Our university space laboratory wants to measure the thin plasma of the lower thermosphere from orbit. We need a two-unit CubeSat nanosatellite that carries a four-needle Langmuir probe, and the stand in which it is put together.

1. Two a year: one engineering model and one flight model.
2. It must fit a standard two-unit deployer: 100 x 100 x 227 mm over four rails 8.5 mm wide, with rail ends at least 6.5 mm square. Stowed, nothing may stand more than 6.5 mm beyond the rail faces or past the rail ends, except release-sensing parts and what is removed before flight.
3. The satellite weighs 2.5 kg at most.
4. It survives launch vibration of 14.1 g rms.
5. In use, the bare needles lie at least 100 mm outside the body's sides.
6. It works with our ground station on 146 and 436 MHz.
7. It recovers from a tumble of 10 degrees a second, then flies with the probe end forward.
8. It runs on 3 W, including 40 minutes of shadow in each 90-minute orbit.
9. Every reading needs a position in orbit. We also want wide-angle pictures from one side.
10. It is electrically dead in the deployer and while its safety device is fitted. Nothing opens until 30 minutes after release.
11. One failed release element must not leave any part of the probe or an antenna stowed.
12. Circuit boards on the common data bus follow the PC/104 pattern, 90.2 x 95.9 mm with a 104-pin bus, to suit our test rack.
13. The stand touches only the rails, accepts a satellite lowered 2 mm off centre, and lets us rehearse the whole deployment upright.
14. Materials and bought parts should stay within 30,000 euros for a satellite and its stand.

Our instrument workshop builds it: two people with general-purpose machines and no money for moulds or press tools.

## Design

**What launch and orbit ask**

I take three times the rms level as the launch peak: 3 x 14.1 = 42 g. For a 2 kg satellite that is 2 x 42 x 9.81 = 824 N along the rails, before any resonance. A tumble of 10 degrees a second about a cross axis stores about 0.010 kg m2 x 0.175 rad/s = 1.8 mN m s.

**Decisions**

1. **A body that closes from two sides.** A PC/104 board is 95.9 long, but the rails leave only 83 between them. A one-piece body would never let a finished stack of boards in, and its billet would weigh 2.27 l x 2.7 = 6.1 kg. So I use two side frames, each with two rails and four cross bars, joined by eight ribs. Behind their faces the rails are hollowed to a 1.6 flange, which makes room for the boards' corners. The weakest rail section is about 34 mm2, so launch puts 824 / (4 x 34) = 6 MPa on it. Aluminium 6061 is ample, and anodising protects the sliding faces.

2. **Two board stacks.** Radio, power, computer and interface boards form the lower stack. Actuator, attitude and sensor boards form the upper one. Each is built on M3 rods outside the body, where it can be tested, and the momentum wheel hangs between them.

3. **Booms bent round the top edge.** A straight boom laid across the top, parallel to a side, is at most 100 long, so its 25 mm needle would begin 75 from the side and miss the 100 asked for. Mine runs 40 outward from a hinge on the top, then 190 down the side. Turned through 90 degrees, the 190 points outward and the bare needle begins 130 from the side. Steel tube of 2.2 with a 0.3 wall carries it.

4. **A spring hinge without a motor.** Seven turns of 0.5 wire give 6 N mm a radian: 15 N mm stowed and 5.3 open. On the bench the open boom's weight asks about 3 N mm, so it also rises upright in the stand. The knuckle's tail stops on the edge of a window in the top plate.

5. **Antennas from tape-measure blade.** A quarter wave is 300,000 / (4 x 436) = 172 mm on the high band and about 514 mm on the low one. The second is longer than the body, so a straight rod cannot stow. A bought deployable antenna would take a large share of the budget. Cambered steel blade, 12.5 x 0.1, folds round the body and straightens itself. The short arms measure 165 from feed screw to tip, and the long blades 475 overall.

6. **Lines that melt.** Eight bought pin pullers would cost far more than eight Dyneema lines. Each line lies on a main and a spare resistor between its anchor and its load, so either resistor frees it. One fault in a shared supply would leave a boom or tape stowed, so each resistor has its own transistor, and on each side the mains and the spares have a lead and a fuse each. At 7.4 V, 18 ohm gives 7.4² / 18 = 3 W. Heating a 0.04 g resistor from -20 C to the line's melting point of 147 C takes about 6 J, or 2 s.

7. **A wheel and magnetic coils.** A fixed magnet would follow the earth's field, not the flight path. The 2.4e-6 kg m2 rotor at 8,000 rpm (838 rad/s) stores 2.0 mN m s, more than a tumble about its own axis; the coils must stop the other two. At the motor's rated 0.2 mN m it spins up in 10 s. Two torque rods and an air coil remove momentum: 0.27 A m2 x 30 uT = 8 uN m for one rod.

8. **Bearings guarded at launch.** The 22 g rotor pulls with 0.022 x 42 x 9.81 = 9 N, but the 683 bearings are preloaded by only 4 N, to keep friction low. A steel cup round the preload washer therefore stops the rotor after 0.01 mm of lift.

9. **Seven solar boards and one bare panel.** Each board carries two 80 x 40 cells and gives 4.8 V x 0.5 A = 2.4 W. The upper left side goes to the camera port, the GPS antenna and the safety pin.

10. **Three switches and a pin.** Sprung plungers in three rail feet hold the battery off in the deployer, and the safety pin does so on the ground. Flush with the rail, a plunger presses its switch 1.8, and the switch trips at 0.7, so 1.1 of play is harmless. Light on the solar boards would still charge the cells, so pin and plungers also hold off a transistor on the power board, between the solar boards and the charger. It needs 2.5 V to switch on again and gets it from the solar boards, 4.8 - 0.4 = 4.4 V behind their diodes, so flat cells don't keep it off.

11. **A stand that holds corners.** Four brackets carry the rails' outer corners and stay 0.9 clear of the plungers. Acetal posts guide the rails without scratching them. Their vees open by 4 over the top 10, which catches a rail about 3 aside.

**How two people make it**

- Side frames, ribs, top plate, probe shield, wheel housing and stand brackets: milled aluminium. Pocket corners are rounded to suit the cutters.
- Wheel hub: turned aluminium, with both bearing seats bored in one cut. Its lugs are milled afterwards.
- Shaft, spring cup and plungers: turned stainless steel. Flywheel and spacers: turned brass.
- Boom saddles, clamps and resistor posts: milled PEEK. Tape guides: milled phenolic laminate. Both insulate.
- Bare panel and wheel lid: flat aluminium cut from sheet, with no bends.
- Battery tabs, cell interconnects and shield cans: nickel silver, cut flat. Only the last two are formed.
- Booms: bent with dielectric and needle already inside, so neither is threaded round a corner.
- Circuit boards: FR4.
- Bought: cells, camera, GPS receiver, motor, bearings, switches, connectors, resistors and screws.

**Closing the body, and getting back in**

1. Build both stacks, the wheel on its deck, and the probe with its four booms.
2. Set both stacks in the right frame, slide on the left frame and screw the ribs to the frames.
3. Plug the harness into the interface board while the sides are open.
4. Fit the antenna board, solar boards, bare panel, release boards and tape guides. Panel leads have loops, so a panel can be drawn 20 off its side to be unplugged.
5. Plug in the probe's harness through the open top and lower the probe on.
6. Tie the booms, push on the needle covers, then fold, clamp and tie the tapes.
7. Lower the satellite into the stand and insert the pin. That is too late: with the plungers out, nothing holds the battery off while the lines are tied. This order must change, so that the pin goes in as soon as the bare panel is screwed on.

**Against the brief**

The hold-downs asked for under 2 and the timer under 10 are still missing from the model that follows, and they hold up its release, as do your answer under 8 and the costing under 14.

1. Two a year: met; no piece needs a mould or press tool.
2. Deployer: rails met at 100 x 100 x 227, with ends 7.1 square. The tallest knot stands 6.45 out and a needle cover 6.5. The highest tape lies at 226.6 when taut, but a free tape may bow 2 to 3 higher, past the rail ends: missed. Its longer stretch up the side stands 5.8 out, and a bow of 2 takes that to 7.8, past the 6.5: missed too. The short tapes also stand 5.8 out; whether they bow by more than the 0.7 left has to be worked out, and each tape line's hand-tied knot gauged, as it has 0.05 to spare. Each long tape needs hold-downs on the top plate and on that side that let go when the tape's own line melts; their shape has to be worked out. To be tested in the deployer, and for letting go, as one that sticks would keep the tape and the boom under it stowed.
3. Mass: met by estimate, 2.0 kg.
4. Vibration: to be tested. If the structure resonates, I estimate up to 87 N on the wheel's balls, not 9 N, against a static rating of 110 N.
5. Needle distance: met, 130 mm.
6. Radio: to be tested; the matching on the antenna board may need trimming.
7. Attitude: to be tested. The magnetometer sits inside the body, so it is read only while the coils are off.
8. Power: shadow takes 3 x 40 / 60 = 2 Wh from a battery of about 19 Wh, which is met by estimate. Continuous 3 W is missed at worst: flying probe end forward with the sun in the orbit's plane, a full side facing up averages 4.8 / 3.14 = 1.5 W, and the left side half that. Probe, radio and camera must then rest much of the time. Is that acceptable to you, or do you want fold-out solar panels, at a cost in money, mass and further releases?
9. Position and pictures: provided, to be tested.
10. Inhibits: pin and plungers cut off both the battery and the line from the solar boards to the charger; both cut-offs are to be tested. Nothing in the model yet keeps the burn resistors off for 30 minutes after release: a timer has to be added, and a restart of the computer must not cut it short.
11. Release: a spare resistor on every line, with a fuse, lead and transistor apart from the main one's, covers a failed resistor or a fault in its supply; the release itself is to be tested.
12. Boards: met by all seven on the bus, at 90.2 x 95.9 with 4 x 26 = 104 pins.
13. Stand: rail contact met, as the rails' play in the posts still leaves the plungers 0.9 - 0.4 = 0.5 clear. Lead-in met, about 3 against the 2 asked. The rehearsal is to be tested, as the long tapes sag toward the table.
14. Cost: not costed, so the 30,000 euros stay open; materials and bought parts have to be priced and added up before release. Blade antennas, melting lines and a wheel built round a stock motor serve it.

Two more trade-offs remain. The long tapes cross above two booms, so the antennas must always be released first. The spring cup's 0.01 is lapped by hand for each wheel.

design.py (build123d, millimetres) builds the pieces and their assembly, and ends with product, the parts list, where each made piece names the folder of its shop programs. Its other words: bodies: what moves as one, the first standing still; joins: how the copies of a body hold; joints: a tree, each at 0 in the pose drawn; stops: copies that meet at the end of a range; followers: pushed along until they touch; springs: their two ends; cables: drawn only; order: each copy with the way it comes from, and how far; show: about six seconds of the product at work; bends: pressed aside as the other moves; yearly: how many are made in a year; spec: the ratings, loads, sizes and flows of such a product; drives: what moves each axis. Part 1 of 4:

FILE: design.py
"""DUTHSat, a two-unit CubeSat with a four-needle Langmuir probe, stowed in its integration stand."""

from functools import cache
from math import acos, cos, degrees, radians, sin, sqrt

from build123d import *


# ---------------------------------------------------------------- stand
FOOT_D, FOOT_H, FOOT_AT = 12, 5, 82
PLATE_W, PLATE_T, PLATE_R = 198, 5, 5
PLATE_TOP = FOOT_H + PLATE_T
PLATE_CORNER = 90
PLATE_HOLES = [(x, y) for x in (-20, 20) for y in (-91, -72, 72, 91)] + [(x, y) for x in (-49, 49) for y in (-20, 20)]
PLATE_HOLE_D = 4.5
STAND_T = 10  # brackets and posts, which stand on the plate's diagonals
SHELF_Z, SHELF_IN = 30, 66  # the rails' outer corners rest on the shelf
STEP_R, STEP_Z, STEP_FILLET = 81.5, 60, 2.6
BRACKET_OUT, SHOULDER_OUT = 109, 95.5
BRACKET_BELLY = [(73.5, 25), (SHELF_IN, 26)]
BRACKET_SCREWS = (88, 102)
POST_IN, POST_TOP, POST_CROWN = 67, 124, (77, 121)
POST_SCREWS, POST_SEAT, POST_THREAD = (35.5, 45.5, 55), 91.5, 7
POST_PLAY = 0.3
MOUTH_DEPTH, MOUTH_L = 4, 10  # lead-in of the posts' vees
PLUG_WAY = -119

# ---------------------------------------------------------------- structure
# Heights count from the rails' lower ends. On a face, u runs to the right and "out" from the long axis outward.
FRONT, RIGHT, REAR, LEFT = FACES = range(4)
WIDTH, LENGTH, RAIL, RAIL_R, RAIL_CHAMFER = 100, 227, 8.5, 1, 0.7  # CubeSat standard, 2U
HALF = WIDTH / 2
RAIL_IN, RAIL_MID, MIDDLE = HALF - RAIL, HALF - RAIL / 2, LENGTH / 2
LEVELS = (13, 102.5, 124.5, 214)  # the screws of ribs and panels
FRONT_U, SIDE_U = 30.5, 38.5  # panel screws on the ribs and on the side frames
WEB_T, FLANGE_T, FRAME_R, POCKET_R = 4, 1.6, 3.2, 1.6
LUG_TIP, LUG_W, LUG_U = 35.5, 6, 38
RIB_H, RIB_D, RIB_WALL, RIB_SCREW_H = 12.5, 10.5, 2, 4.5
RIB_BAR_H, RIB_BAR_D, RIB_BOSS, RIB_REACH, RIB_R = 5, 9, (27, 33), 44, 2.5
RIB_RELIEF_U, RIB_RELIEF_H = 28, 2.4  # it keeps the rib clear of a short tape's feed nut
BODY_LOW, BODY_TOP = LEVELS[0] - RIB_SCREW_H, LEVELS[3] + RIB_SCREW_H
CROSS_BARS = ((10, 18), (99, 106), (121, 128), (210, BODY_TOP))
END_OUT, TOP_SCREW_U, BOTTOM_SCREW_U = 44, 24.5, 17  # the screws of the top plate and of the antenna board

# ---------------------------------------------------------------- deployment switches
PLUNGER_AT, PLUNGER_D, PLUNGER_OUT, PLUNGER_TRAVEL = 45, 3, 1.9, 2  # flush with the rail, it presses the button 1.8, which trips at 0.7
FLAG_Z, FLAG_T, FLAG_W, FLAG_L, FLAG_BORE = 6, 2, 3.8, 12, 2
STEM_D, STEM_HOLE, STEM_TOP = 1.5, 1.8, 16.5
SPRING_SEAT, SPRING_D, SPRING_WIRE, SPRING_FREE, SPRING_COILS = 14, 2.7, 0.25, 7.5, 6
SWITCH_SIZE, SWITCH_U, SWITCH_Z = (12.8, 6.5, 5.8), 31, 10.2  # long-stroke subminiature microswitch
SWITCH_HOLES, SWITCH_HOLE_H, BUTTON_U, BUTTON_OUT = (-3.25, 3.25), 5, 5, 2.1
SWITCHES = ((LEFT, -1), (LEFT, 1), (RIGHT, -1))

# ---------------------------------------------------------------- board stacks
BOARD_T = 1.6
STACK_SIZE = (90.2, 95.9)  # PC/104
RODS = ((-40, -42.86), (40, -42.86), (37.5, 42.86), (-36.2, 42.86))  # PC/104 mounting holes
NOTCH_W, NOTCH_D = 32, 3.6
BUS_AT, BUS_PITCH, BUS_COLUMNS, BUS_ROWS, BUS_H, BUS_ENGAGED = (0.6, 40.3), 2.54, 26, 4, 11, 6  # CubeSat Kit bus, two 2 x 26
SPACER_D, SPACER_BORE, SHIM_L, SHORT_L, SPACER_L, TALL_L = 5, 3.2, 1.6, 3, 15.2, 22.2
POST_AF, POST_L, ROD_L = 5, 11.5, 72
LOWER_FLOOR, UPPER_FLOOR = (LEVELS[i] - RIB_SCREW_H + RIB_H for i in (0, 2))
STACK_H = LEVELS[1] - LEVELS[0] - 2 * (RIB_H - RIB_SCREW_H)
RADIO_Z = LOWER_FLOOR + SHORT_L
POWER_Z = RADIO_Z + BOARD_T + SPACER_L
COMPUTER_Z = POWER_Z + BOARD_T + TALL_L
INTERFACE_Z = COMPUTER_Z + BOARD_T + SPACER_L
ACTUATOR_Z = UPPER_FLOOR + SHORT_L
ATTITUDE_Z = ACTUATOR_Z + BOARD_T + SPACER_L
SENSOR_Z = ATTITUDE_Z + BOARD_T + SPACER_L
RECEIVER_Z = SENSOR_Z + BOARD_T + POST_L
RECEIVER_AT, RECEIVER_SIZE, RECEIVER_SCREW, RECEIVER_CAN = (19, -2), (46, 71), (20, 32.5), (32, 54, 5)
CAN_W, CAN_H, CAN_T, CAN_R, CANS = 32, 6, 0.3, 0.4, ((-18, -14), (18, -14))
CELL_D, CELL_L, CELL_X, CELL_Y, CELL_AXIS = 18.4, 65, 9.7, -5.5, 10.4  # 18650 cells
CRADLE_SIZE, CRADLE_Y, CRADLE_SCREW = (46, 20.8, 20), (-26, 15), 20
HEATER_W, HEATER_T, HEATER_FROM = 18, 0.3, 2.5
TAB_W, TAB_T, TAB_PIN = 5, 0.3, 1.4
CORE_D, CORE_L, WINDING_D, WINDING_L = 5.7, 70, 9.8, 59
TORQUERS = ((8, -31, 0), (-36.5, -2, 90))  # x, y and heading
ROD_SADDLE, ROD_AXIS, ROD_SCREW = (15, 11, 5), 6, 5
COIL_AT, COIL_SIZE, COIL_R, COIL_BUILD, COIL_WALL, COIL_CHEEK = (8, 5.5), (66, 54, 9), 8, 4, 1.5, 1.5

# ---------------------------------------------------------------- momentum wheel
# Stations count along the wheel's axis from the housing's back wall.
WHEEL_D, WHEEL_FROM, WEB_FROM, WEB_TO, BOSS_D, WHEEL_TO = 27, 6, 13, 14.5, 8, 18
MAGNET_D, MAGNET_BORE, STATOR_D, STATOR_FROM, STATOR_L = 24, 20.6, 20, 6.5, 5
BEARING_BORE, BEARING_D, BEARING_W, BEARING_SPLIT = 3, 7, 3, 4.3  # 683
HUB_D, HUB_L, HUB_NECK, HUB_FLANGE, HUB_LIP, HUB_LUGS, HUB_LUG_W, HUB_THROAT = 9, 12, 12, 3, 0.8, 11, 5, 6
SLEEVE_BORE, WAVE_D, WAVE_BORE, WAVE_GAP = 3.1, 6.8, 5.4, 0.5
CUP_SEAT, CUP_SEAT_L, CUP_BORE, CUP_FLOOR, CUP_LIFT = 9, 1.4, 5.8, 0.6, 0.01
SHAFT_COLLAR, SHAFT_SEAT, SHAFT_END, SHAFT_THREAD, COLLAR_L = 4.2, 3.5, 1.3, 3.5, 1
HOUSING_W, HOUSING_BORE, HOUSING_DEPTH, HOUSING_WALL, HOUSING_THROAT = 34, 29, 19.5, 3, 5
HOUSING_SCREW, HOUSING_STATIONS, HOUSING_THREAD, LID_T = 13.5, (1, 10), 4.7, 1.5
DECK_SIZE, DECK_T, DECK_WEB, DECK_WINDOW = (47, 96), 4, (4, 78, 16), (16.5, 19, 36)
DECK_Z = LEVELS[2] - RIB_SCREW_H + RIB_BAR_H
WHEEL_Y, WHEEL_Z = 9, DECK_Z - HOUSING_W / 2
WHEEL_LEAD, BUSH_D, BUSH_BORE = 9, 3, 1.8

# ---------------------------------------------------------------- side panels
PANEL_W, PANEL_H = 82.6, 98
PANEL_Z = ((LEVELS[0] + LEVELS[1]) / 2, (LEVELS[2] + LEVELS[3]) / 2)
PANEL_OUT = HALF + BOARD_T
SOLAR_W, SOLAR_H, SOLAR_T, SOLAR_CROP, SOLAR_GAP = 80, 40, 0.3, 13.5, 1.2
DIODE_U, DIODE_PAD = 10, (7.5, 1.2, 0.1)  # the contact of the cell's bypass diode, bare of glass
BAR_L, BAR_W, BAR_GAP, BAR_STRIP = 49, 1.7, 0.2, 0.8  # narrow enough to lie beside the release board
LINK_T, LINK_TAB, LINK_PITCH, LINK_RISE, LINK_W, LINK_OVERHANG, LINK_REACH = 0.025, (7, 2.6), 20.5, 3, 0.9, 0.9, 39
FINGER_W, FINGER_COUNT = 1.3, 4
LOOP_FOOT, LOOP_SPAN, LOOP_H, LOOP_R = 0.5, 1, 0.8, 0.2
LAND_W, BACK_PAD = SOLAR_GAP - 2 * BAR_GAP, (50, 16)
GREEN_T, GREEN_H, GREEN_END_H, GREEN_STEP = 1, 25.8, 29.6, (27, 29)
GREEN_SLOT_AT, GREEN_SLOT = (3, 114), (24, 4)
PAD_COUNT, PAD_PITCH, PAD_RISE, PAD_HOLE = 10, 2.2, 3.5, 0.7  # a row of pads on each side of the slot
GREEN_OUT = PANEL_OUT + GREEN_T
BARE_T, BARE_LOW = 1.5, 107
PORT_U, PORT_Z, PORT_D = 9, 182.5, 19
BARE_WINDOWS = ((-25.5, -8, 112.8, 121), (-5, 24, 113.5, 121))  # u from, u to, low, high
BARE_NOTCH = (29.5, 119)
PATCH_AT, PATCH_W, PATCH_T = (14.5, 147.5), 21, 3.2
PATCH_LEAD, PATCH_EARTH = (-21, 149), (3, 158)
SPLICE_AT, SPLICE_AF, SPLICE_BORE, SPLICE_L = (-14.5, 148.5), 2, 1, 9
GUIDE_T, GUIDE_LOW, GUIDE_EAR_LOW, GUIDE_TOP, GUIDE_NOTCH, GUIDE_SLOT = 1, 212.3, 210.5, 226.5, 224.5, (3.5, 220)
ACCESS_W, ACCESS_H, ACCESS_SCREW = 81, 29, (29, 11)
CAMERA_W, CAMERA_BACK, CAMERA_L, CAMERA_SCREW = 22, 22, 12, 8
LENS_D, LENS_OUT, LENS_HEAD = 18, 51, 6
CAMERA_BRACKET, CAMERA_WALL, CAMERA_FOOT = (24, 24, 11), 3, 4.5
PIN_U, PIN_Z, PIN_D, PIN_L, PIN_HEAD_D, PIN_HEAD_L, PIN_EYE = 0.5, 117.5, 2.5, 18, 4, 4.8, 1.8
PIN_NECK_D, PIN_NECK_AT, PIN_NECK_L = 2, 15.4, 0.7  # tip and neck of a 2.5 mm plug
JACK_NOSE_D, JACK_SIZE = 5, (7, 7, 13)
LEAF_W, LEAF_T, LEAF_AT, LEAF_ROOT, LEAF_PRELOAD = 3.6, 0.25, 2, 1, 0.15
RING_R, RING_WIRE = 4, 0.8
# Sections of the streamer and of its taped end, from the top down: x, y, height above the table, width, thickness, twist.
STREAMER = ((-63.5, -9, 112, 26, 1.2, 20), (-68, -12, 102, 27, 1.2, 20), (-78, -19, 86, 27, 1.2, 20), (-90, -24, 67, 27, 1.2, 16),
            (-104, -28, 38, 27, 1.2, 14), (-117, -31, 4, 27, 1.2, 18))
WRAP = ((-54.3, -0.5, 142, 9, 3.5, 0), (-56, -1, 137, 16, 5, 3), (-58.5, -3, 128, 23, 6, 10), (-61.5, -6.5, 117, 28, 5, 18), (-65.5, -10.5, 107, 28.5, 4, 20))

# ---------------------------------------------------------------- probe
TOP_T, TOP_EDGE, TOP_SIDE, TOP_CORNER = 2, (33, 48), 49.8, (41, 40)
TOP_FACE = BODY_TOP + TOP_T
TOP_POSTS, TOP_HOLES, TOP_VENTS = 33, ((0, -10), (12, 2), (-12, 2)), (47, 25.5)
EMITTER_AT, EMITTER_D, EMITTER_H = (0, 9), 6.5, 10.5
PROBE_W, PROBE_Z = 76, BODY_TOP - SHORT_L - BOARD_T
SHIELD_H, SHIELD_WALL, SHIELD_FLOOR, SHIELD_BOSS, SHIELD_R, SHIELD_PORT, SHIELD_THREAD = 11, 2.5, 3.5, 8, 4.2, (14, 7), 6.2
BOOM_U, HINGE_OUT, HINGE_Z, BOOM_RANGE = -17.5, 15, TOP_FACE + 2.6, 90  # all that stands on the top plate ends below the rails
# From here the sizes count from the hinge: x along its axis, -y along the boom.
KNUCKLE_W, KNUCKLE_NOSE, KNUCKLE_TAIL, KNUCKLE_BORE = 5, 5.5, 5.5, 2.5
EAR_W, EAR_FROM, EAR_TOP = 1.7, 3.5, -1.85
BLOCK_W, BLOCK_X, BLOCK_TOP = 6, -10, 2.1
BLOCK_LOW = PROBE_Z + BOARD_T - HINGE_Z
WINDOW_X, WINDOW_BACK, WINDOW_R = (-15, 5), 6.5, 0.8
ARBOR_D, JOURNAL_D, END_PLAY = 3.4, 3, 0.1
CLIP_GROOVE, CLIP_D, CLIP_T = 2.3, 6, 0.6  # DIN 6799 2.3
TORSION_R, TORSION_WIRE, TORSION_PITCH, TORSION_TURNS, TORSION_X = 2.2, 0.5, 0.55, 7, -6.7
TORSION_LEGS, TORSION_SLOPE, TORSION_SPLAY, TORSION_WOUND = (6, 4.6), 1.5, 9, 140
FERRULE_D, FERRULE_L, FERRULE_BORE, FERRULE_DEPTH, FERRULE_HOLE, FERRULE_PORT = 3.6, 10, 2.25, 9, 2.2, 1.5
SPIGOT_D, SPIGOT_L = 3, 2.8
BOOM_D, BOOM_WALL, BOOM_R, BOOM_OUT, BOOM_END = 2.2, 0.3, 5, 54.9, 74  # 0.086 inch semi-rigid line
BOOM_ROOT = KNUCKLE_NOSE + FERRULE_L - 4
JOINT_L, JOINT_SLEEVE = 2.2, (0.8, 2.8)  # the needle's lead is joined and sleeved behind the boom
DIELECTRIC_D, NEEDLE_D, NEEDLE_L, GUARD_L, GUARD_GAP = 1.6, 0.5, 25, 15, 1
LUMEN_D, LUMEN_AT = 0.25, 0.52
NEEDLE_ROOT = BOOM_END - GUARD_GAP - GUARD_L
COVER_D, COVER_TOP, COVER_L = 3.2, 84.5, 55
REST_OUT, REST_W = 43, 4
SADDLE_Z, SADDLE_SIZE, SADDLE_TOP, SADDLE_SCREW, SADDLE_GROOVE = 109.7, (16, 5.5), 55.6, 6.2, 2.5
SADDLE_EYE, SADDLE_EYE_D = 4, 1
CHANNEL_X, CHANNEL_ROOF, CHANNEL_FLARE = (-4.6, -2.6), 54.1, 1
LEAD_PAD, GUARD_PAD = (3.8, 4.5), (3.8, 2.3)
LEAD_BOW = 12

# ---------------------------------------------------------------- antennas and burn lines
TAPE_W, TAPE_T, TAPE_R, TAPE_U, TAPE_OUT, TAPE_TOP = 12.5, 0.1, 8, 32, 55.7, 226.5  # out and top: of the inner face, at its crown
TAPE_CAMBER, TAPE_RAMP, TIP_R = 1, 12, 2  # the blade flattens toward each fold
UHF_TIP, VHF_TIP = 164, 118
ANTENNA_SIZE, ANTENNA_Z = (82.6, 95), BODY_LOW - BOARD_T
UHF_ROOT, VHF_ROOT = 44, 16  # the short tapes are fed at the board's edge
CLAMP_SIZE, CLAMP_SCREW, FEED_T = (15, 7, 2.2), 3.5, 2.5
UHF_CLAMP_T, PEG_AT, PEG_D, PEG_L, PEG_CHAMFER, PEG_HOLE = 2.7, 4, 1.6, 1.4, 0.3, 1.8
LINE_D, LINE_HOLE, KNOT_D, KNOT_L = 0.3, 0.8, 1.3, 0.7
RESISTOR_D, RESISTOR_WAIST, RESISTOR_L, RESISTOR_SPAN, RESISTOR_WIRE, RESISTOR_HOLE = 1.7, 1.5, 3.6, 5.08, 0.45, 0.8  # DIN 0204
TIE_U, TIE_REACH, UHF_TUCK = 34.5, 3, 104.5
BURN_U, BURN_Z, BURN_OUT = (BOOM_U - SADDLE_EYE, TIE_U), (114.5, 116.8), 54  # a main and a spare resistor for the boom, and for the tape
UHF_TIE, VHF_TIE = BURN_Z[0] - TIE_REACH, BURN_Z[1] + TIE_REACH
TURRET_REACH, TURRET_SHANK, TURRET_HOLE = 2.4, (1, 2.4), 1.1  # the lines' anchors, beyond the resistors
TURRET_FLANGE, TURRET_NECK, TURRET_HEAD = (2, 0.3), (0.8, 0.7), (1.6, 0.3)  # diameter and height of each
STILT_W, STILT_Y, STILT_R, STILT_FOOT, STILT_SCREW, STILT_SCREW_PITCH = 7.6, (-2.65, 5.05), 1, (9.5, 3.5), 6.6, 4.2
LEG_GUIDE, LEG_GUIDE_L, LEG_RELIEF = 0.5, 2.5, 1

# ---------------------------------------------------------------- sockets
SOCKET_H = 4.3
PANEL_SOCKET, HUB_OUT, TRUNK_U = (12, 37.5), 28, -16
SPARE_U, SPARE_OUT, SPARE_SOCKET = 8, 20, (-9, 110)  # the spare resistors' plugs on the interface board, and on the access board
LEAD_LOOP_R, LEAD_LOOP_Z = 5, 102
ACCESS_SOCKET = (14, 110)
SWITCH_SOCKET, THERMISTOR_PADS, HEATER_PADS = (34, 9), (27, CELL_Y), (-25, CELL_Y)
COAX_X, RADIO_COAX, ANTENNA_COAX = 8, -37, -28
PROBE_SOCKET, PAYLOAD_SOCKET, CAMERA_SOCKET, WHEEL_SOCKET = (0, -28), (-18, -32), (-26, 9), (0, 25)
GPS_SOCKET, GPS_COAX = (-14, 22), (-1, 14)
COIL_PADS = ((8, -39.5), (-28.5, -2), (43, 21))

# Screws: head diameter and height, drive size.
HEADS = {("ISO7380", 2.5): (4.7, 1.4, 1.5), ("ISO7380", 3): (5.7, 1.65, 2), ("ISO4762", 3): (5.5, 3, 2.5), ("ISO7045", 1.6): (3.2, 1.3, 1.6),
         ("ISO7045", 2): (4, 1.6, 2), ("ISO10642", 2): (4.48, 1.24, 1.3), ("ISO10642", 2.5): (5.6, 1.55, 1.5), ("ISO10642", 4): (8.96, 2.48, 2.5)}
CLEAR = {1.6: 1.8, 2: 2.2, 2.5: 2.7, 3: 3.2, 4: 4.3}
PRESS = 0.025
UP = (Align.CENTER, Align.CENTER, Align.MIN)
DOWN = (Align.CENTER, Align.CENTER, Align.MAX)


# ================================================================ places
SATELLITE = Pos(0, 0, SHELF_Z)
FLIP = Rot(180, 0, 0)


def level(x, y, z):
    return SATELLITE * Pos(x, y, z)


def beside(face, u, out, z):
    """A place by a face, with z up and -y outward."""
    return SATELLITE * Rot(0, 0, 90 * face) * Pos(u, -out, z)


def against(face, u, out, z):
    """A place on a face, with y up and z outward."""
    return beside(face, u, out, z) * Rot(90, 0, 0)


def spot(place, *xyz):
    return [round(v, 3) for v in (place * Pos(*(xyz or (0, 0, 0)))).position]


def way(place, *xyz):
    return [round(b - a, 3) for a, b in zip(spot(place), spot(place, *xyz))]


def mirrored(x, y):
    return [(-x, -y), (x, -y), (x, y), (-x, y)]


def on_plan(face, u, out):
    """x and y of a point that is given by its face."""
    return tuple(spot(beside(face, u, out, 0))[:2])


# ================================================================ shared features
def span(x0, x1, y0, y1, radius=0):
    """A rectangle between limits."""
    with BuildSketch(mode=Mode.PRIVATE) as sketch:
        with Locations(((x0 + x1) / 2, (y0 + y1) / 2)):
            if radius:
                RectangleRounded(abs(x1 - x0), abs(y1 - y0), radius)
            else:
                Rectangle(abs(x1 - x0), abs(y1 - y0))
    return sketch.sketch


def turned(*profile):
    """A piece of revolution about z from its half section (radius, z)."""
    with BuildPart() as piece:
        with BuildSketch(Plane.XZ):
            Polygon(*profile, align=None)
        revolve(axis=Axis.Z)
    return piece.part


def sleeve(outside, bore, length, start=0):
    with BuildPart() as piece:
        with BuildSketch(Plane.XY.offset(start)):
            Circle(outside / 2)
            if bore:
                Circle(bore / 2, mode=Mode.SUBTRACT)
        extrude(amount=length)
    return piece.part


def pierced(outline, thickness, holes):
    """A flat piece from its outline and its holes, given as (diameter, places)."""
    with BuildPart() as piece:
        with BuildSketch():
            add(outline)
            for diameter, places in holes:
                with Locations(*places):
                    Circle(diameter / 2, mode=Mode.SUBTRACT)
        extrude(amount=thickness)
    return piece.part


def drawn(points, radius, outside, bore=0):
    """Wire or tube along a line with rounded corners."""
    with BuildPart() as piece:
        with BuildLine() as path:
            FilletPolyline(*points, radius=radius)
        with BuildSketch(Plane(points[0], z_dir=Vector(points[1]) - Vector(points[0]))):
            Circle(outside / 2)
            if bore:
                Circle(bore / 2, mode=Mode.SUBTRACT)
        sweep(path=path.line)
    return piece.part


def taut(*pegs):
    """The corners of a line that is drawn taut from a point, along pegs (x, y, radius), to a point: over each, or under it where the radius is negative."""
    sides = []
    for (*a, first), (*b, second) in zip(pegs, pegs[1:]):
        run = Vector(b) - Vector(a)
        sides.append(run.normalized().rotate(Axis.Z, degrees(acos((first - second) / run.length))))
    turns = [Vector(x, y) + (before + after) * radius / (1 + before.dot(after)) for (x, y, radius), before, after in zip(pegs[1:], sides, sides[1:])]
    return [pegs[0][:2], *[(turn.X, turn.Y) for turn in turns], pegs[-1][:2]]


# ================================================================ standard parts
@cache
def make_screw(standard, d, length):
    head_d, head_h, drive = HEADS[standard, d]
    shank = [(0, -length), (0.4 * d, -length), (d / 2, 0.1 * d - length)]
    top = 0 if standard == "ISO10642" else head_h
    head = {"ISO10642": [(d / 2, -head_h), (head_d / 2, 0)],
            "ISO4762": [(d / 2, 0), (head_d / 2, 0), (head_d / 2, 0.9 * top), (0.45 * head_d, top)],
            "ISO7380": [(d / 2, 0), (head_d / 2, 0), (head_d / 2, 0.15 * top), (0.42 * head_d, 0.55 * top), (0.22 * head_d, top)],
            "ISO7045": [(d / 2, 0), (head_d / 2, 0), (head_d / 2, 0.45 * top), (0.3 * head_d, top)]}[standard]
    with BuildPart() as screw:
        add(turned(*shank, *head, (0, top)))
        with BuildSketch(Plane.XY.offset(top)):
            if standard == "ISO7045":
                Rectangle(drive, drive / 4)
                Rectangle(drive / 4, drive)
            else:
                RegularPolygon(drive / 2, 6, major_radius=False)
        extrude(amount=-0.6 * head_h, mode=Mode.SUBTRACT)
    return screw.part


def hexagon(across, bore, length, rotation=30):
    with BuildPart() as piece:
        with BuildSketch():
            RegularPolygon(across / 2, 6, major_radius=False, rotation=rotation)
            Circle(bore / 2, mode=Mode.SUBTRACT)
        extrude(amount=length)
    return piece.part


@cache
def make_nut(d):
    across, height = {1.6: (3.2, 1.3), 2: (4, 1.6), 3: (5.5, 2.4)}[d]
    return hexagon(across, d, height)


@cache
def make_stack_rod():
    return sleeve(3, 0, ROD_L, -ROD_L)


@cache
def make_rail_stud():
    with BuildPart() as stud:
        Cylinder(2.5 / 2, 3, align=DOWN)
        with BuildSketch():
            RegularPolygon(1.3 / 2, 6, major_radius=False)
        extrude(amount=-1.2, mode=Mode.SUBTRACT)
    return stud.part


@cache
def make_clip():
    with BuildPart() as clip:
        Cylinder(CLIP_D / 2, CLIP_T, align=UP)
        Cylinder(CLIP_GROOVE / 2, CLIP_T, align=UP, mode=Mode.SUBTRACT)
        Box(CLIP_D, 0.8 * CLIP_GROOVE, CLIP_T, align=(Align.MIN, Align.CENTER, Align.MIN), mode=Mode.SUBTRACT)
    return clip.part


@cache
def make_foot():
    return turned((0, 0), (0, -FOOT_H), (FOOT_D / 2 - 1, -FOOT_H), (FOOT_D / 2, 0))


# ================================================================ stand
def diagonal(radius):
    return mirrored(radius / sqrt(2), radius / sqrt(2))


@cache
def make_stand_plate():
    with BuildPart() as plate:
        with BuildSketch():
            RectangleRounded(PLATE_W, PLATE_W, PLATE_R)
        extrude(amount=PLATE_T)
        with Locations(*PLATE_HOLES):
            Hole(PLATE_HOLE_D / 2)
        with Locations(*mirrored(PLATE_CORNER, PLATE_CORNER)):
            Hole(4 / 2)
        with Locations(*[Pos(x, y, 0) * FLIP for radius in BRACKET_SCREWS for x, y in diagonal(radius)]):
            CounterSinkHole(CLEAR[4] / 2, 9.2 / 2, counter_sink_angle=90)
    return plate.part


@cache
def make_stand_bracket():
    """x is the distance from the stand's centre, y the height above the table."""
    with BuildPart() as bracket:
        with BuildSketch() as outline:
            Polygon((STEP_R, PLATE_TOP), (BRACKET_OUT, PLATE_TOP), (SHOULDER_OUT, STEP_Z), (STEP_R, STEP_Z), (STEP_R, SHELF_Z),
                    (SHELF_IN, SHELF_Z), *reversed(BRACKET_BELLY), align=None)
            corners = [(STEP_R, STEP_Z), (STEP_R, SHELF_Z), BRACKET_BELLY[0]]
            fillet([v for v in outline.vertices() if (round(v.X, 2), round(v.Y, 2)) in corners], STEP_FILLET)
        extrude(amount=STAND_T / 2, both=True)
        with Locations(*[Pos(BRACKET_OUT, z, 0) * Rot(0, 90, 0) for z in POST_SCREWS]):
            CounterBoreHole(CLEAR[3] / 2, 6 / 2, BRACKET_OUT - POST_SEAT, BRACKET_OUT - STEP_R + 1)
        with Locations(*[Pos(x, PLATE_TOP, 0) * Rot(90, 0, 0) for x in BRACKET_SCREWS]):
            Hole(4 / 2, 9)
    return bracket.part


NOTCH_APEX = (HALF + POST_PLAY) * sqrt(2)


@cache
def make_stand_post():
    """Its vee takes the rail's corner, and opens toward the top to catch a rail that comes 3 aside."""
    slope = MOUTH_DEPTH / MOUTH_L
    apex, flank = NOTCH_APEX + MOUTH_DEPTH, STAND_T / sqrt(1 - slope ** 2)
    with BuildPart() as post:
        with BuildSketch() as outline:
            Polygon((POST_IN, SHELF_Z), (STEP_R, SHELF_Z), (STEP_R, STEP_Z), (SHOULDER_OUT, STEP_Z), (STEP_R, POST_CROWN[1]),
                    (POST_CROWN[0], POST_TOP), (POST_IN, POST_TOP), align=None)
            fillet([v for v in outline.vertices() if abs(v.X - STEP_R) < 0.01 and v.Y < STEP_Z + 1], STEP_FILLET)
        extrude(amount=STAND_T / 2, both=True)
        with BuildSketch(Plane.XZ):
            Polygon((NOTCH_APEX, 0), (NOTCH_APEX - STAND_T, STAND_T), (NOTCH_APEX - STAND_T, -STAND_T), align=None)
        extrude(amount=-POST_TOP, mode=Mode.SUBTRACT)
        with BuildSketch(Plane.XZ.offset(-POST_TOP)):
            Polygon((apex, 0), (apex - STAND_T, flank), (apex - STAND_T, -flank), align=None)
        extrude(amount=2 * MOUTH_L, dir=(-slope, -1, 0), mode=Mode.SUBTRACT)
        with Locations(*[Pos(STEP_R, z, 0) * Rot(0, 90, 0) for z in POST_SCREWS]):
            Hole(3 / 2, POST_THREAD)
    return post.part


@cache
def make_earth_stud():
    """10 mm earthing snap with an M4 shank."""
    return turned((0, -4), (2, -4), (2, 0), (7, 0), (7, 1.2), (4.6, 1.2), (4.6, 3), (5, 3.6), (4.4, 4.8), (0, 4.8))


@cache
def make_earth_plug():
    with BuildPart() as plug:
        with BuildSketch(Plane.XY.offset(1.2)) as outline:
            Polygon((-15, -8), (8, -6), (8, 6), (-15, 8), align=None)
            fillet(outline.vertices().group_by(Axis.X)[0], 7)
            fillet(outline.vertices().group_by(Axis.X)[-1], 2)
        extrude(amount=6.5)
        fillet(plug.edges().group_by(Axis.Z)[-1], 1)
        with Locations(Pos(8, 0, 4.5) * Rot(0, 90, 0)):
            Cone(2.8, 1.8, 12, align=UP)
        add(make_earth_stud(), mode=Mode.SUBTRACT)
        Cylinder(3.2, 8, align=UP, mode=Mode.SUBTRACT)
    return plug.part


# ================================================================ structure
def access_holes():
    return [(u, MIDDLE + z) for u, z in mirrored(*ACCESS_SCREW)]


def switch_holes():
    return [(side * SWITCH_U + u, SWITCH_Z + SWITCH_HOLE_H) for side in (-1, 1) for u in SWITCH_HOLES]


@cache
def make_side_frame():
    """Two rails and four cross bars in one piece; z = 0 is the outer face. The rails are hollow behind, for the boards' corners."""
    hollow, lug_out = HALF - FLANGE_T, HALF - RIB_WALL
    with BuildPart() as frame:
        with BuildSketch():
            add(span(-HALF, HALF, 0, LENGTH))
            edges = [-RAIL, *(z for bar in CROSS_BARS for z in bar), LENGTH + RAIL]
            for low, high in zip(edges[::2], edges[1::2]):
                add(span(-RAIL_IN, RAIL_IN, low, high, POCKET_R if low < 0 or high > LENGTH else FRAME_R), mode=Mode.SUBTRACT)
        extrude(amount=-WEB_T)
        with BuildSketch():
            for side in (-1, 1):
                add(span(side * RAIL_IN, side * HALF, 0, LENGTH))
            edges = [FLAG_Z, *(z + way * LUG_W / 2 for z in LEVELS for way in (-1, 1))]
            for low, high in zip(edges[::2], edges[1::2]):
                add(span(-hollow, hollow, low, high, POCKET_R), mode=Mode.SUBTRACT)
            for z in LEVELS:
                add(span(LUG_W - lug_out, lug_out - LUG_W, z - LUG_W, z + LUG_W / 2), mode=Mode.SUBTRACT)
            add(span(-RAIL_IN - 0.5, RAIL_IN + 0.5, LEVELS[3], BODY_TOP), mode=Mode.SUBTRACT)
        extrude(amount=-RAIL)
        with BuildSketch():
            with Locations(*[(side * (lug_out - LUG_W / 2), z) for side in (-1, 1) for z in LEVELS]):
                Rectangle(LUG_W, LUG_W)
        extrude(amount=LUG_TIP - HALF)
        with BuildSketch(Plane.XY.offset(PLUNGER_AT + FLAG_W / 2 + 0.1 - HALF)):
            add(span(-hollow, hollow, FLAG_Z, CROSS_BARS[0][0], POCKET_R))
        extrude(amount=-RAIL, mode=Mode.SUBTRACT)
        # The rails' outer edges are rounded and their ends chamfered.
        for side in (-1, 1):
            with BuildSketch(Plane.XZ) as corner:
                add(span(side * (HALF - RAIL_R), side * HALF, -RAIL_R, 0))
                with Locations((side * (HALF - RAIL_R), -RAIL_R)):
                    Circle(RAIL_R, mode=Mode.SUBTRACT)
            extrude(amount=-LENGTH, mode=Mode.SUBTRACT)
        with BuildSketch():
            with Locations(*[(side * x, y) for side in (-1, 1) for x in (RAIL_IN, HALF) for y in (0, LENGTH)]):
                RegularPolygon(RAIL_CHAMFER, 4)
        extrude(amount=-RAIL, mode=Mode.SUBTRACT)
        with BuildSketch(Plane.YZ):
            with Locations(*[(y, z) for y in (0, LENGTH) for z in (0, -RAIL)]):
                RegularPolygon(RAIL_CHAMFER, 4)
        extrude(amount=HALF, both=True, mode=Mode.SUBTRACT)
        with Locations(*[(side * SIDE_U, z) for side in (-1, 1) for z in LEVELS]):
            Hole(2.5 / 2)
        with Locations(*access_holes(), *switch_holes()):
            Hole(2 / 2)
        with Locations(*[Pos(0, z, LUG_U - HALF) * Rot(0, 90, 0) for z in LEVELS]):
            Cylinder(2.5 / 2, WIDTH, mode=Mode.SUBTRACT)
        for side in (-1, 1):
            with Locations(Pos(side * PLUNGER_AT, 0, PLUNGER_AT - HALF) * Rot(-90, 0, 0)):
                Cylinder(PLUNGER_D / 2, SPRING_SEAT, align=UP, mode=Mode.SUBTRACT)
                Cylinder(STEM_HOLE / 2, STEM_TOP, align=UP, mode=Mode.SUBTRACT)
            with Locations(Pos(side * RAIL_MID, LENGTH, -RAIL / 2) * Rot(90, 0, 0)):
                Cylinder(2.5 / 2, 4, align=UP, mode=Mode.SUBTRACT)
    return frame.part


ROD_SLOT = (min(abs(x) for x, _ in RODS), max(abs(x) for x, _ in RODS))
ROD_DEPTH = HALF - abs(RODS[0][1])
RIB_END_HOLES = [(side * u, 0, END_OUT - HALF) for u in (TOP_SCREW_U, BOTTOM_SCREW_U) for side in (-1, 1)]


@cache
def make_rib():
    """z = 0 is the outer face and y = 0 the end away from the stack; the slots take either side of the PC/104 pattern."""
    with BuildPart() as rib:
        with BuildSketch():
            add(span(-RAIL_IN, RAIL_IN, 0, RIB_H))
            add(span(-RIB_BOSS[0], RIB_BOSS[0], RIB_BAR_H, 2 * RIB_H, FRAME_R), mode=Mode.SUBTRACT)
        extrude(amount=-RIB_BAR_D)
        for side in (-1, 1):
            with BuildSketch(Plane.XZ):
                add(span(side * RIB_BOSS[1], side * HALF, -RIB_WALL, -2 * RIB_D, RIB_R))
            extrude(amount=RIB_WALL - RIB_H, mode=Mode.SUBTRACT)
            with BuildSketch(Plane.XZ):
                add(span(side * RIB_RELIEF_U, side * HALF, -RIB_WALL, -2 * RIB_D, RIB_R))
            extrude(amount=-RIB_RELIEF_H, mode=Mode.SUBTRACT)
            with BuildSketch(Plane.XZ.offset(-RIB_H)):
                add(span(side * RIB_BOSS[1], side * RIB_REACH, -RIB_WALL, -RIB_D))
            extrude(amount=RIB_WALL)
            with BuildSketch(Plane.XZ.offset(-RIB_H)):
                with Locations((side * sum(ROD_SLOT) / 2, -ROD_DEPTH)):
                    SlotCenterToCenter(ROD_SLOT[1] - ROD_SLOT[0], CLEAR[3])
            extrude(amount=RIB_WALL, mode=Mode.SUBTRACT)
        with Locations((-LUG_U, RIB_SCREW_H), (LUG_U, RIB_SCREW_H)):
            CounterSinkHole(CLEAR[2.5] / 2, 5.7 / 2, RIB_WALL, counter_sink_angle=90)
        with Locations((-FRONT_U, RIB_SCREW_H), (FRONT_U, RIB_SCREW_H)):
            Hole(2.5 / 2)
        with Locations(*[Pos(*at) * Rot(90, 0, 0) for at in RIB_END_HOLES]):
            Hole(2.5 / 2, RIB_H)
    return rib.part


@cache
def make_spacer(length):
    return sleeve(SPACER_D, SPACER_BORE, length)


@cache
def make_hex_post():
    return hexagon(POST_AF, 3, POST_L, rotation=0)


# ================================================================ deployment switches
def plunger_profile():
    """z counts from the rail's end."""
    tip, seat, stem = PLUNGER_D / 2 - 0.03, (FLAG_BORE + PRESS) / 2, STEM_D / 2
    return [(0, -PLUNGER_OUT), (tip - 0.3, -PLUNGER_OUT), (tip, 0.3 - PLUNGER_OUT), (tip, FLAG_Z), (seat, FLAG_Z), (seat, FLAG_Z + FLAG_T - 0.3),
            (stem, FLAG_Z + FLAG_T), (stem, STEM_TOP - 0.2), (stem - 0.2, STEM_TOP), (0, STEM_TOP)]


@cache
def make_plunger():
    return turned(*plunger_profile())


@cache
def make_flag():
    """Pressed on the plunger, it slides along the frame's web, stops both ends of the stroke and works the switch."""
    return pierced(span(-FLAG_W / 2 - 0.3, FLAG_L, -FLAG_W / 2, FLAG_W / 2, 1), FLAG_T, [(FLAG_BORE, [(0, 0)])])


@cache
def make_plunger_spring():
    return sleeve(SPRING_D, SPRING_D - 2 * SPRING_WIRE, SPRING_SEAT - FLAG_Z - FLAG_T)


@cache
def make_switch():
    """y = 0 is the face with the button; the tags point the other way."""
    length, height, thickness = SWITCH_SIZE
    with BuildPart() as switch:
        Box(length, height, thickness, align=(Align.CENTER, Align.MIN, Align.CENTER))
        with Locations(*[(u, height, 0) for u in (-5, 0, 5)]):
            Box(0.9, 3, 0.4, align=(Align.CENTER, Align.MIN, Align.CENTER))
        with Locations(*[(u, SWITCH_HOLE_H) for u in SWITCH_HOLES]):
            Hole(2.1 / 2)
        with Locations((BUTTON_U, 0)):
            Box(1.3, 3, 3, align=(Align.CENTER, Align.MIN, Align.CENTER), mode=Mode.SUBTRACT)
    return switch.part


@cache
def make_switch_button():
    with BuildPart() as button:
        with Locations((BUTTON_U, -BUTTON_OUT)):
            Box(1.2, 3, 2.9, align=(Align.CENTER, Align.MIN, Align.CENTER))
    return button.part


# ================================================================ stack boards and what they carry
def bus_pins():
    return [(BUS_AT[0] + (i - (BUS_COLUMNS - 1) / 2) * BUS_PITCH, BUS_AT[1] + (j - (BUS_ROWS - 1) / 2) * BUS_PITCH)
            for i in range(BUS_COLUMNS) for j in range(BUS_ROWS)]


def stack_board(*holes):
    """PC/104 outline with a cable notch in the front and in each side."""
    x, y = STACK_SIZE[0] / 2, STACK_SIZE[1] / 2
    with BuildSketch() as outline:
        RectangleRounded(*STACK_SIZE, 1.5)
        with Locations((-x, 0), (x, 0), Pos(0, -y) * Rot(0, 0, 90)):
            RectangleRounded(2 * NOTCH_D, NOTCH_W, 1.5, mode=Mode.SUBTRACT)
    return pierced(outline.sketch, BOARD_T, [(CLEAR[3], RODS), (1, bus_pins()), *holes])


@cache
def make_bus_connector(gap):
    """Stack-through socket, 104 ways; its tails cross the gap below its board. z = 0 is the board's top."""
    tail = gap - BUS_H + BUS_ENGAGED if gap else 1.2
    with BuildPart() as connector:
        with Locations(BUS_AT):
            Box(BUS_COLUMNS * BUS_PITCH, BUS_ROWS * BUS_PITCH, BUS_H, align=UP)
        with BuildSketch(Plane.XY.offset(BUS_H)):
            with Locations(*bus_pins()):
                Rectangle(0.8, 0.8)
        extrude(amount=-BUS_ENGAGED - 1, mode=Mode.SUBTRACT)
        with BuildSketch():
            with Locations(*bus_pins()):
                Rectangle(0.64, 0.64)
        extrude(amount=-BOARD_T - tail)
    return connector.part


CRADLE_HOLES = [(side * CRADLE_SCREW, y) for y in CRADLE_Y for side in (-1, 1)]
TAB_HOLES = [(x, CELL_Y + end * (CELL_L + TAB_T) / 2) for x in (-CELL_X, CELL_X) for end in (-1, 1)]
ROD_SADDLES = [Pos(x, y) * Rot(0, 0, heading) * Pos(end * (CORE_L - ROD_SADDLE[2]) / 2, 0) for x, y, heading in TORQUERS for end in (-1, 1)]
ROD_SADDLE_HOLES = [tuple(spot(place, 0, side * ROD_SCREW, 0)[:2]) for place in ROD_SADDLES for side in (-1, 1)]
RECEIVER_HOLES = [(RECEIVER_AT[0] + x, RECEIVER_AT[1] + y) for x, y in mirrored(*RECEIVER_SCREW)]
CAMERA_FOOT_SCREW = CAMERA_BRACKET[2] - 3.5
CAMERA_HOLES = [on_plan(LEFT, PORT_U + side * CAMERA_SCREW, CAMERA_BACK - CAMERA_FOOT_SCREW) for side in (-1, 1)]


@cache
def make_radio_board():
    return stack_board()


@cache
def make_power_board():
    return stack_board((CLEAR[2.5], CRADLE_HOLES), (1.6, TAB_HOLES))


@cache
def make_computer_board():
    return stack_board()


@cache
def make_interface_board():
    return stack_board()


@cache
def make_actuator_board():
    return stack_board((CLEAR[2], ROD_SADDLE_HOLES))


@cache
def make_attitude_board():
    return stack_board()


@cache
def make_sensor_board():
    return stack_board((CLEAR[2.5], CAMERA_HOLES), (CLEAR[3], RECEIVER_HOLES))


@cache
def make_gps_receiver():
    """A receiver card with its screening can and its coaxial socket."""
    x, y = RECEIVER_SIZE[0] / 2, RECEIVER_SIZE[1] / 2
    with BuildPart() as receiver:
        add(pierced(span(-x, x, -y, y, 1.5), BOARD_T, [(CLEAR[3], mirrored(*RECEIVER_SCREW))]))
        with Locations((0, 0, BOARD_T)):
            Box(*RECEIVER_CAN, align=UP)
        with Locations((GPS_COAX[0] - RECEIVER_AT[0], GPS_COAX[1] - RECEIVER_AT[1], BOARD_T), (GPS_COAX[0] - RECEIVER_AT[0], GPS_SOCKET[1] - RECEIVER_AT[1], BOARD_T)):
            Box(5, 5, 4, align=UP)
    return receiver.part


CAN_WALL = CAN_W - 2 * (CAN_R + CAN_T) - 1
CAN_FOOT, CAN_NOTCH_H = CAN_WALL - 3, 1  # a wall stands on its solder land alone


@cache
def make_shield_can():
    """A lid with four folded walls and open corners, which are notched where the board's tracks pass."""
    flat = CAN_W / 2 - CAN_R - CAN_T
    with BuildPart() as can:
        with Locations((0, 0, CAN_H)):
            Box(2 * flat, 2 * flat, CAN_T, align=DOWN)
        for plane in (Plane.XZ, Plane.YZ):
            with BuildSketch(plane):
                add(span(-CAN_W / 2, CAN_W / 2, -CAN_H, CAN_H, CAN_R + CAN_T))
                add(span(CAN_T - CAN_W / 2, CAN_W / 2 - CAN_T, -CAN_H, CAN_H - CAN_T, CAN_R), mode=Mode.SUBTRACT)
                add(span(-CAN_W, CAN_W, 0, CAN_H), mode=Mode.INTERSECT)
            extrude(amount=CAN_WALL / 2, both=True)
        with GridLocations(CAN_W, CAN_W, 2, 2):
            Box(CAN_W - CAN_FOOT, CAN_W - CAN_FOOT, CAN_NOTCH_H, align=UP, mode=Mode.SUBTRACT)
    return can.part


@cache
def make_battery_cell():
    radius, shoulder = CELL_D / 2, CELL_L - 1.2
    return turned((0, 0), (radius - 0.4, 0), (radius, 0.5), (radius, shoulder - 0.5), (radius - 0.4, shoulder), (3.3, shoulder), (3.3, CELL_L), (0, CELL_L))

@cache
def make_battery_cradle():
    width, height, thickness = CRADLE_SIZE
    with BuildPart() as cradle:
        with BuildSketch() as outline:
            add(span(-width / 2, width / 2, 0, height))
            fillet(outline.vertices().group_by(Axis.Y)[-1], 6)
            with Locations((-CELL_X, CELL_AXIS), (CELL_X, CELL_AXIS)):
                Circle(CELL_D / 2 + 0.2, mode=Mode.SUBTRACT)
        extrude(amount=thickness / 2, both=True)
        with Locations(*[Pos(side * CRADLE_SCREW, 0, 0) * Rot(90, 0, 0) for side in (-1, 1)]):
            Hole(2.5 / 2, 5.2)
    return cradle.part


@cache
def make_battery_tab():
    """y = 0 is the board's top."""
    with BuildPart() as tab:
        with BuildSketch() as outline:
            add(span(-TAB_W / 2, TAB_W / 2, 0, CELL_AXIS + 3))
            fillet(outline.vertices().group_by(Axis.Y)[-1], 1.5)
            add(span(-TAB_PIN / 2, TAB_PIN / 2, -BOARD_T - 1, 0))
        extrude(amount=TAB_T)
    return tab.part


@cache
def make_battery_heater():
    """A foil that is stuck over both cells, between the cradles; y = 0 is the height of their axes."""
    with BuildPart() as heater:
        with BuildSketch():
            SlotCenterToCenter(2 * CELL_X, CELL_D + 2 * HEATER_T)
            SlotCenterToCenter(2 * CELL_X, CELL_D, mode=Mode.SUBTRACT)
            add(span(-CELL_L, CELL_L, HEATER_FROM, CELL_D), mode=Mode.INTERSECT)
        extrude(amount=HEATER_W / 2, both=True)
    return heater.part


@cache
def make_thermistor():
    with BuildPart() as bead:
        Box(2, 4, 2.5, align=(Align.MIN, Align.CENTER, Align.CENTER))
        fillet(bead.edges(), 0.6)
    return bead.part


# ================================================================ magnetic actuators
@cache
def make_rod_core():
    """Annealed nickel-iron keeps next to no field when its coil is off, which is when the magnetometer is read."""
    return sleeve(CORE_D, 0, CORE_L, -CORE_L / 2)


@cache
def make_rod_winding():
    """6,063 turns of 0.127 wire: 200 ohm, 0.27 A m2 at 5 V."""
    return sleeve(WINDING_D, CORE_D, WINDING_L, -WINDING_L / 2)


@cache
def make_rod_saddle():
    width, height, thickness = ROD_SADDLE
    with BuildPart() as saddle:
        with BuildSketch() as outline:
            add(span(-width / 2, width / 2, 0, height))
            chamfer(outline.vertices().group_by(Axis.Y)[-1], 3)
            with Locations((0, ROD_AXIS)):
                Circle(CORE_D / 2 + 0.05, mode=Mode.SUBTRACT)
        extrude(amount=thickness / 2, both=True)
        with Locations(*[Pos(side * ROD_SCREW, 0, 0) * Rot(90, 0, 0) for side in (-1, 1)]):
            Hole(2 / 2, 5.2)
    return saddle.part


def coil_ring(outer, inner):
    """The coil's outline, between two distances from its rim."""
    with BuildSketch(mode=Mode.PRIVATE) as ring:
        for inset, mode in ((outer, Mode.ADD), (inner, Mode.SUBTRACT)):
            RectangleRounded(COIL_SIZE[0] - 2 * inset, COIL_SIZE[1] - 2 * inset, COIL_R - inset, mode=mode)
    return ring.sketch


@cache
def make_coil_winding():
    """460 turns of 0.2 wire: 54 ohm, 0.13 A m2 at 5 V."""
    with BuildPart() as winding:
        with BuildSketch(Plane.XY.offset(COIL_CHEEK)):
            add(coil_ring(0.3, COIL_BUILD))
        extrude(amount=COIL_SIZE[2] - 2 * COIL_CHEEK)
    return winding.part


@cache
def make_coil_former():
    with BuildPart() as former:
        extrude(coil_ring(0, COIL_BUILD + COIL_WALL), amount=COIL_SIZE[2])
        with BuildSketch(Plane.XY.offset(COIL_CHEEK)):
            add(coil_ring(-1, COIL_BUILD))
        extrude(amount=COIL_SIZE[2] - 2 * COIL_CHEEK, mode=Mode.SUBTRACT)
    return former.part


# ================================================================ momentum wheel: rotor 22 g, 2.4e-6 kg m2, 2 mN m s at 8,000 rpm
FRONT_BEARING, REAR_BEARING = HUB_L - HUB_LIP - BEARING_W, WAVE_GAP + CUP_FLOOR
LID_HOLES = mirrored(HOUSING_SCREW, HOUSING_SCREW)
HOUSING_FEET = [(side * HOUSING_SCREW, HOUSING_W / 2, station) for side in (-1, 1) for station in HOUSING_STATIONS]
DECK_HOLES = mirrored(BOTTOM_SCREW_U, END_OUT)
WHEEL_HOLES = [(x, WHEEL_Y - station) for x, _, station in HOUSING_FEET]


@cache
def make_wheel_deck():
    """A channel from the front rib to the rear one; the wheel hangs under it, and the leads pass by its windows."""
    x, y = DECK_SIZE[0] / 2, DECK_SIZE[1] / 2
    (web_t, web_l, web_h), (window, near, far) = DECK_WEB, DECK_WINDOW
    with BuildPart() as deck:
        with BuildSketch():
            add(span(-x, x, -y, y, 2))
            for side in (-1, 1):
                add(span(-window, window, side * near, side * far, FRAME_R), mode=Mode.SUBTRACT)
        extrude(amount=DECK_T)
        with BuildSketch():
            for side in (-1, 1):
                add(span(side * x, side * (x - web_t), -web_l / 2, web_l / 2))
        extrude(amount=-web_h)
        with Locations(*[(*at, DECK_T) for at in DECK_HOLES + WHEEL_HOLES]):
            CounterSinkHole(CLEAR[2.5] / 2, 5.7 / 2, DECK_T, counter_sink_angle=90)
    return deck.part


@cache
def make_wheel_housing():
    """With its lid it shuts the rotor in; its back wall carries the hub, backs the wave washer and stops the spring cup."""
    with BuildPart() as housing:
        with BuildSketch(Plane.XY.offset(-HOUSING_WALL)):
            RectangleRounded(HOUSING_W, HOUSING_W, 1)
        extrude(amount=HOUSING_WALL + HOUSING_DEPTH)
        Cylinder(HOUSING_BORE / 2, HOUSING_DEPTH, align=UP, mode=Mode.SUBTRACT)
        for d, places in ((HOUSING_THROAT, [(0, 0)]), (BUSH_D, [(0, WHEEL_LEAD)]), (CLEAR[2], diagonal(HUB_LUGS))):
            with Locations(*places):
                Hole(d / 2, HOUSING_WALL)
        with Locations(*[(x, y, HOUSING_DEPTH) for x, y in LID_HOLES]):
            Hole(2 / 2, HOUSING_THREAD)
        with Locations(*[Pos(*at) * Rot(-90, 0, 0) for at in HOUSING_FEET]):
            Hole(2.5 / 2, HOUSING_THREAD)
    return housing.part


@cache
def make_wheel_lid():
    return pierced(span(-HOUSING_W / 2, HOUSING_W / 2, -HOUSING_W / 2, HOUSING_W / 2, 1), LID_T, [(CLEAR[2], LID_HOLES)])


@cache
def make_lead_bush(wall):
    """It keeps a lead off the edges of its hole."""
    bore, neck = BUSH_BORE / 2, BUSH_D / 2
    return turned((bore, 0), (neck, 0), (neck, -wall), (neck + 0.8, -wall), (neck + 0.8, -wall - 0.8), (bore, -wall - 0.8))


@cache
def make_wheel_hub():
    """Four lugs, a seat for the stator, a bore for two 683 bearings and a seat for the spring cup."""
    with BuildPart() as hub:
        with BuildSketch() as flange:
            Circle(HUB_NECK / 2 + 0.5)
            for angle in (45, -45):
                SlotCenterToCenter(2 * HUB_LUGS, HUB_LUG_W, rotation=angle)
            fillet([v for v in flange.vertices() if Vector(v).length < HUB_NECK / 2 + 1 and abs(v.X * v.Y) > 1], POCKET_R)
        extrude(amount=HUB_FLANGE)
        Cylinder(HUB_NECK / 2, STATOR_FROM, align=UP)
        Cylinder(HUB_D / 2 - 0.02, HUB_L, align=UP)
        Cylinder(BEARING_D / 2, HUB_L - HUB_LIP, align=UP, mode=Mode.SUBTRACT)
        Cylinder(CUP_SEAT / 2, CUP_SEAT_L, align=UP, mode=Mode.SUBTRACT)
        Hole(HUB_THROAT / 2)
        with Locations(*diagonal(HUB_LUGS)):
            Hole(2 / 2)
    return hub.part


@cache
def make_outer_ring():
    return sleeve(BEARING_D, BEARING_SPLIT, BEARING_W)


@cache
def make_inner_ring():
    return sleeve(BEARING_SPLIT, BEARING_BORE, BEARING_W)


@cache
def make_bearing_sleeve():
    """It stands between the inner rings, so that the shaft's screw clamps them without a load on the balls."""
    return sleeve(SHAFT_COLLAR, SLEEVE_BORE, FRONT_BEARING - REAR_BEARING - BEARING_W)


@cache
def make_wave_washer():
    """It pushes the spring cup, and with it the rear outer ring, along the hub's bore: 4 N of preload."""
    return sleeve(WAVE_D, WAVE_BORE, WAVE_GAP)


CUP_D = CUP_SEAT - 0.1


@cache
def make_spring_cup():
    """Its floor bears on the rear outer ring alone. Its rim, round the wave washer, stops on the housing's wall when launch lifts the rotor by 0.01."""
    with BuildPart() as cup:
        add(sleeve(CUP_D, CUP_BORE, REAR_BEARING - CUP_LIFT, CUP_LIFT))
        Cylinder(BEARING_D / 2, WAVE_GAP, align=UP, mode=Mode.SUBTRACT)
    return cup.part


def shaft_profile():
    journal, collar, seat, shoulder = BEARING_BORE / 2, SHAFT_COLLAR / 2, (SHAFT_SEAT + PRESS) / 2, HUB_L - HUB_LIP
    return [(0, SHAFT_END), (journal - 0.2, SHAFT_END), (journal, SHAFT_END + 0.2), (journal, shoulder), (collar, shoulder), (collar, WEB_FROM),
            (seat, WEB_FROM), (seat, WHEEL_TO - 0.3), (seat - 0.3, WHEEL_TO), (0, WHEEL_TO)]


@cache
def make_wheel_shaft():
    with BuildPart() as shaft:
        add(turned(*shaft_profile()))
        with Locations(Pos(0, 0, SHAFT_END) * FLIP):
            Hole(1.6 / 2, SHAFT_THREAD)
    return shaft.part


@cache
def make_wheel_collar():
    """A washer under the shaft's screw; it bears on the rear inner ring alone."""
    return sleeve(SHAFT_COLLAR, CLEAR[1.6], COLLAR_L, REAR_BEARING - COLLAR_L)


@cache
def make_flywheel():
    """A cup round the magnet ring. With ring and shaft it is balanced to G2.5 by spot-drilling the web, which is not drawn"""
    rim, seat, boss = WHEEL_D / 2, MAGNET_D / 2 + 0.025, BOSS_D / 2
    return turned((seat + 0.3, WHEEL_FROM), (rim, WHEEL_FROM), (rim, WEB_TO - 0.3), (rim - 0.3, WEB_TO), (boss, WEB_TO), (boss, WHEEL_TO - 0.3), (boss - 0.3, WHEEL_TO),
                  (SHAFT_SEAT / 2, WHEEL_TO), (SHAFT_SEAT / 2, WEB_FROM), (seat, WEB_FROM), (seat, WHEEL_FROM + 0.3))


@cache
def make_stator():
    """Nine wound teeth."""
    with BuildPart() as stator:
        add(sleeve(STATOR_D, HUB_D, STATOR_L, STATOR_FROM))
        with BuildSketch(Plane.XY.offset(STATOR_FROM)):
            with PolarLocations(STATOR_D / 2, 9):
                Rectangle(6, 1.2)
        extrude(amount=STATOR_L, mode=Mode.SUBTRACT)
    return stator.part


@cache
def make_magnet_ring():
    return sleeve(MAGNET_D, MAGNET_BORE, WEB_FROM - STATOR_FROM - 0.5, STATOR_FROM)


# ================================================================ side panels
def panel_holes(u):
    return mirrored(u, (LEVELS[1] - LEVELS[0]) / 2)


@cache
def make_solar_board(u):
    """Fits between the rails, 83 apart."""
    return pierced(span(-PANEL_W / 2, PANEL_W / 2, -PANEL_H / 2, PANEL_H / 2, 0.5), BOARD_T, [(CLEAR[2.5], panel_holes(u))])


@cache
def make_solar_cell():
    with BuildPart() as cell:
        with BuildSketch() as outline:
            Rectangle(SOLAR_W, SOLAR_H)
            chamfer(outline.vertices().group_by(Axis.Y)[-1], SOLAR_CROP)
        extrude(amount=SOLAR_T)
        with Locations((DIODE_U, SOLAR_H / 2, SOLAR_T)):
            Box(*DIODE_PAD, align=(Align.CENTER, Align.MAX, Align.MAX), mode=Mode.SUBTRACT)
    return cell.part


LANDS = (-LINK_PITCH, 0, LINK_PITCH)
FINGER_PITCH = (LINK_TAB[0] - FINGER_W) / (FINGER_COUNT - 1)
FINGERS = [u + (n - (FINGER_COUNT - 1) / 2) * FINGER_PITCH for u in LANDS for n in range(FINGER_COUNT)]
LOOP_FROM = LOOP_FOOT - LINK_TAB[1] / 2
LOOP_TO = LOOP_FROM + LOOP_SPAN


@cache
def make_bus_bar():
    """A comb; its teeth point to the cell, along +y."""
    with BuildPart() as bar:
        with BuildSketch():
            add(span(-BAR_L / 2, BAR_L / 2, -BAR_W / 2, BAR_STRIP - BAR_W / 2))
            with Locations(*[(u, 0) for u in FINGERS]):
                Rectangle(FINGER_W, BAR_W)
        extrude(amount=SOLAR_T)
    return bar.part


@cache
def make_link_land():
    """It lies between the cells, and joins the upper cell's tab to the pad behind the lower cell."""
    return pierced(span(-LINK_TAB[0] / 2, LINK_TAB[0] / 2, -LAND_W / 2, LAND_W / 2), SOLAR_T, [])


def collector():
    """What lies on the cell's front: three tabs, and the zigzag that links them and runs on to the cell's sides."""
    half, top = LINK_TAB[0] / 2, LINK_TAB[1] / 2
    with BuildSketch(mode=Mode.PRIVATE) as strip:
        for u in LANDS:
            add(span(u - half, u + half, LOOP_TO, top))
        for side in (-1, 1):
            for ridge in ([(half, top), (LINK_PITCH / 2, top + LINK_RISE), (LINK_PITCH - half, top)], [(LINK_PITCH + half, top), (LINK_REACH, top + LINK_RISE)]):
                corners = [*[(side * x, y - LINK_W) for x, y in ridge], *[(side * x, y) for x, y in reversed(ridge)]]
                Polygon(*corners[::side], align=None)
    return strip.sketch
